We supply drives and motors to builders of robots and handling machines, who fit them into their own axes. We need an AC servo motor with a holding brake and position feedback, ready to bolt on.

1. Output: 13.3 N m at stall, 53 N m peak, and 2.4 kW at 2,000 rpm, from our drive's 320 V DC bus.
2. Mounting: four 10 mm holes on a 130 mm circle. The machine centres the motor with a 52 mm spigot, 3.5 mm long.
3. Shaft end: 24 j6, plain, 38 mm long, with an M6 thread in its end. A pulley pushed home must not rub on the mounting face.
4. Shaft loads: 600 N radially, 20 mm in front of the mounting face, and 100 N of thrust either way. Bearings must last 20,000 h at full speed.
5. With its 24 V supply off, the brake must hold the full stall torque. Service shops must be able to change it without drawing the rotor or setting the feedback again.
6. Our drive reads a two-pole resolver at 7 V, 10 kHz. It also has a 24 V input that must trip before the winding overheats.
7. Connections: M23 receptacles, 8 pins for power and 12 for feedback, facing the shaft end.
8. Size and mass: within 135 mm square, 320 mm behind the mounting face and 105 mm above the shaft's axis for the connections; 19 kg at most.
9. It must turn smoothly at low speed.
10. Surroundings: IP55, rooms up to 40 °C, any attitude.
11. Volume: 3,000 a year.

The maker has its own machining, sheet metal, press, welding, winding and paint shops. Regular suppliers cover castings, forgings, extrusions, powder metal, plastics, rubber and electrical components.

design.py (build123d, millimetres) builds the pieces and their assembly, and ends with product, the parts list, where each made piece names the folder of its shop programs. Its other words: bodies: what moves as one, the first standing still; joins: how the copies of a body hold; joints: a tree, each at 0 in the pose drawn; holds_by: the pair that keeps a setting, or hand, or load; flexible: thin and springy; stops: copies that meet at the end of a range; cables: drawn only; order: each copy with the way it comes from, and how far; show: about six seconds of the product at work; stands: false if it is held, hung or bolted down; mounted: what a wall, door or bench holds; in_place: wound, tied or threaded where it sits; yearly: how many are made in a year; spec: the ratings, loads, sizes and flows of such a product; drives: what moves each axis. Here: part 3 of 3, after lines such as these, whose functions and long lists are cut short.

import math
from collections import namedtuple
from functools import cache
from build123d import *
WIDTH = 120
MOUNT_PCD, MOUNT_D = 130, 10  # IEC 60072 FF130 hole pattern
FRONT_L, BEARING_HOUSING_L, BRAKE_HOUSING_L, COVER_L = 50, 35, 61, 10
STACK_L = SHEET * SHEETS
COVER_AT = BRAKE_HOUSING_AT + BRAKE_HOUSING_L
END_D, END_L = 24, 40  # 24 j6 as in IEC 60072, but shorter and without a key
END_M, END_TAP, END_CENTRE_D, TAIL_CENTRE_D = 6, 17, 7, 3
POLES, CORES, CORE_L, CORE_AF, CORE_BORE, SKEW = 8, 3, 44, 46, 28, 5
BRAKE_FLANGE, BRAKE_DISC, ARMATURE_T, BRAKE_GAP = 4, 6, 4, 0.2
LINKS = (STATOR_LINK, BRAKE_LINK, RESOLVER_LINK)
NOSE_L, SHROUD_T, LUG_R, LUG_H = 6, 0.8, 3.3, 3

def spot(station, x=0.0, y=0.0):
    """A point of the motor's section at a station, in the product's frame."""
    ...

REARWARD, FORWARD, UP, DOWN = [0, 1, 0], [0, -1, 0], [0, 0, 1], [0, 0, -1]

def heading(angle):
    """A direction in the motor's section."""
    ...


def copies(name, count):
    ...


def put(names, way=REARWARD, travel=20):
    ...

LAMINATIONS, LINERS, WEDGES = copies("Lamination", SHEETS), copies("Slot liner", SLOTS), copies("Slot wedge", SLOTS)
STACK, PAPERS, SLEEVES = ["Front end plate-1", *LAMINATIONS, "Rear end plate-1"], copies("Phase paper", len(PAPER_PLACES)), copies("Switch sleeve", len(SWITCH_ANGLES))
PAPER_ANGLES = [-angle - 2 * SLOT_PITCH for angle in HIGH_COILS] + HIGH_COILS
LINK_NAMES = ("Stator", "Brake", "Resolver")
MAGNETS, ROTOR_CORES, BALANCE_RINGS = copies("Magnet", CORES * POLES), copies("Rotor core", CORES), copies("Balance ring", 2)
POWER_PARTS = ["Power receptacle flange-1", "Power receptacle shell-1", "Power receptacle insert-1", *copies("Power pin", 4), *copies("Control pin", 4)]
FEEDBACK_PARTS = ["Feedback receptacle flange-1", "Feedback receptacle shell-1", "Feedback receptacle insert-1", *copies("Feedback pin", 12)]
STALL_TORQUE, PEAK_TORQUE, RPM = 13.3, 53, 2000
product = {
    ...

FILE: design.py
    "order": [
        {"group": "stator", "steps": [
            {"put": STACK[:1]},
            *[put(name, travel=5) for name in STACK[1:]],  # then pressed, welded and turned
            put(LINERS, travel=STACK_L + 15),
            {"put": ["Winding-1"], "in_place": "wound"},
            put(WEDGES, travel=STACK_L + 25),
            *[put(name, heading(angle)) for name, angle in zip(PAPERS, PAPER_ANGLES)],
            put(["Thermal switch-1", *SLEEVES]),
            {"put": ["Potting-1"], "in_place": "poured"},
            put("Front O-ring-1", FORWARD, 25),
            put("Housing O-ring-1", travel=25)]},
        {"group": "rotor", "steps": [
            {"put": ["Shaft-1"]},
            put(BALANCE_RINGS[0], travel=250),
            put(copies("Core key", CORES), UP, 10),
            *[put(name, travel=250) for name in (*ROTOR_CORES, BALANCE_RINGS[1])],
            *[put(name, heading((k // POLES - 1) * SKEW + k % POLES * 360 / POLES), 10) for k, name in enumerate(MAGNETS)],
            {"put": ["Rotor wrap-1"], "in_place": "wound"},  # the rotor is magnetised only now, clocked by its keyways, and balanced
            put(["Rear bearing inner ring-1", "Rear bearing outer ring-1"], travel=90)]},
        {"group": "bearing end", "steps": [
            {"put": ["Bearing housing-1"]},
            put("Dowel-2", FORWARD),
            put("Housing dowel-1"),
            put("Wave washer-1", FORWARD, 40),
            put("Housing O-ring-2")]},
        {"group": "block", "steps": [  # the harness is crimped and tested on the bench, with its three sockets and the earth terminal
            {"put": ["Connector block-1"]},
            put(copies("Receptacle O-ring", 2), FORWARD),
            put(POWER_PARTS, FORWARD),
            put(FEEDBACK_PARTS, FORWARD),
            put(copies("Receptacle screw", 8), FORWARD, 25)]},
        {"group": "cover", "steps": [{"put": ["Rear cover-1"]}, put("Housing O-ring-3", FORWARD)]},
        {"put": ["Front housing-1"]},
        put("Dowel-1"),
        put(["Front bearing inner ring-1", "Front bearing outer ring-1"], travel=45),
        put("Bearing retainer-1", travel=35),
        put(copies("Retainer screw", 4), travel=40),  # 1 N m
        put("@rotor", travel=100),
        put("Bearing circlip-1", FORWARD, 55),
        put("@stator", travel=260),
        put("@bearing end", travel=115),
        put(copies("Tie screw", 4), travel=200),  # 8 N m, crosswise
        put("Brake key-1", UP, 15),
        put(["Brake body-1", "Brake armature-1", "Brake disc-1"], travel=75),
        put(copies("Brake screw", 3), travel=50),
        put("Hub circlip-1", travel=50),
        put("Brake housing-1", travel=75),
        put(copies("Housing screw", 4), travel=80),
        put("Resolver key-1", UP, 5),
        put(["Resolver stator-1", "Resolver rotor-1"], travel=35),
        put("Resolver nut-1"),  # 5 N m, against the brake
        put(copies("Resolver clamp", 3)),
        put(copies("Clamp screw", 3)),  # 0.6 N m, once the resolver is turned to the commutation zero
        put("Block gasket-1", UP, 10),
        put("@block", UP, 10),  # the harness drops through the two ports
        put(copies("Block screw", 4), UP, 45),
        put("Earth terminal-1"),
        put("Earth lock washer-1"),
        put("Earth screw-1", travel=25),
        put([f"{name} socket-1" for name in LINK_NAMES], travel=25),
        put(copies("Socket screw", len(LINKS)), travel=30),
        *[put(f"{name} plug-1", heading(link.angle - 90 * link.side), NOSE_L + 1) for name, link in zip(LINK_NAMES, LINKS)],
        put("@cover"),
        put(copies("Cover screw", 4), travel=25),
        put("Lip seal-1", FORWARD, 55),
        put("Test plug-1", FORWARD, 10),
        put("Rating label-1", [-1, 0, 0], 5),
        *[put(name, [x, 0, 0], 5) for name, x in zip(copies("Warning label", 2), (-1, 1))],
    ],
    "show": [
        {"move": {"brake release": BRAKE_GAP}, "seconds": 0.4},
        {"move": {"shaft": 90}, "seconds": 0.8},
        {"move": {"shaft": 1080}, "seconds": 2.6, "steady": True},
        {"move": {"shaft": 720}, "seconds": 1.8},
        {"move": {"brake release": 0}, "seconds": 0.4},
    ],
    "stands": False, "mounted": ["Front housing-1"],  # in use its flange is bolted to the machine that it drives
    "spec": {
        "size": [WIDTH, END_L + COVER_AT + COVER_L, 152],
        "grams": 17000,
        "volts": 320, "watts": 2400, "ip": 55,
        "mates": [["Front housing-1", f"PCD {MOUNT_PCD}"], ["Shaft-1", f"M{END_M}"]],  # the machine's two plugs also screw onto the receptacles' M23 x 1
        "loads": [{"on": "Shaft-1", "newtons": 600, "way": DOWN, "at": spot(-END_L / 2)}, {"joint": "shaft", "newton_metres": PEAK_TORQUE}],
    },
}
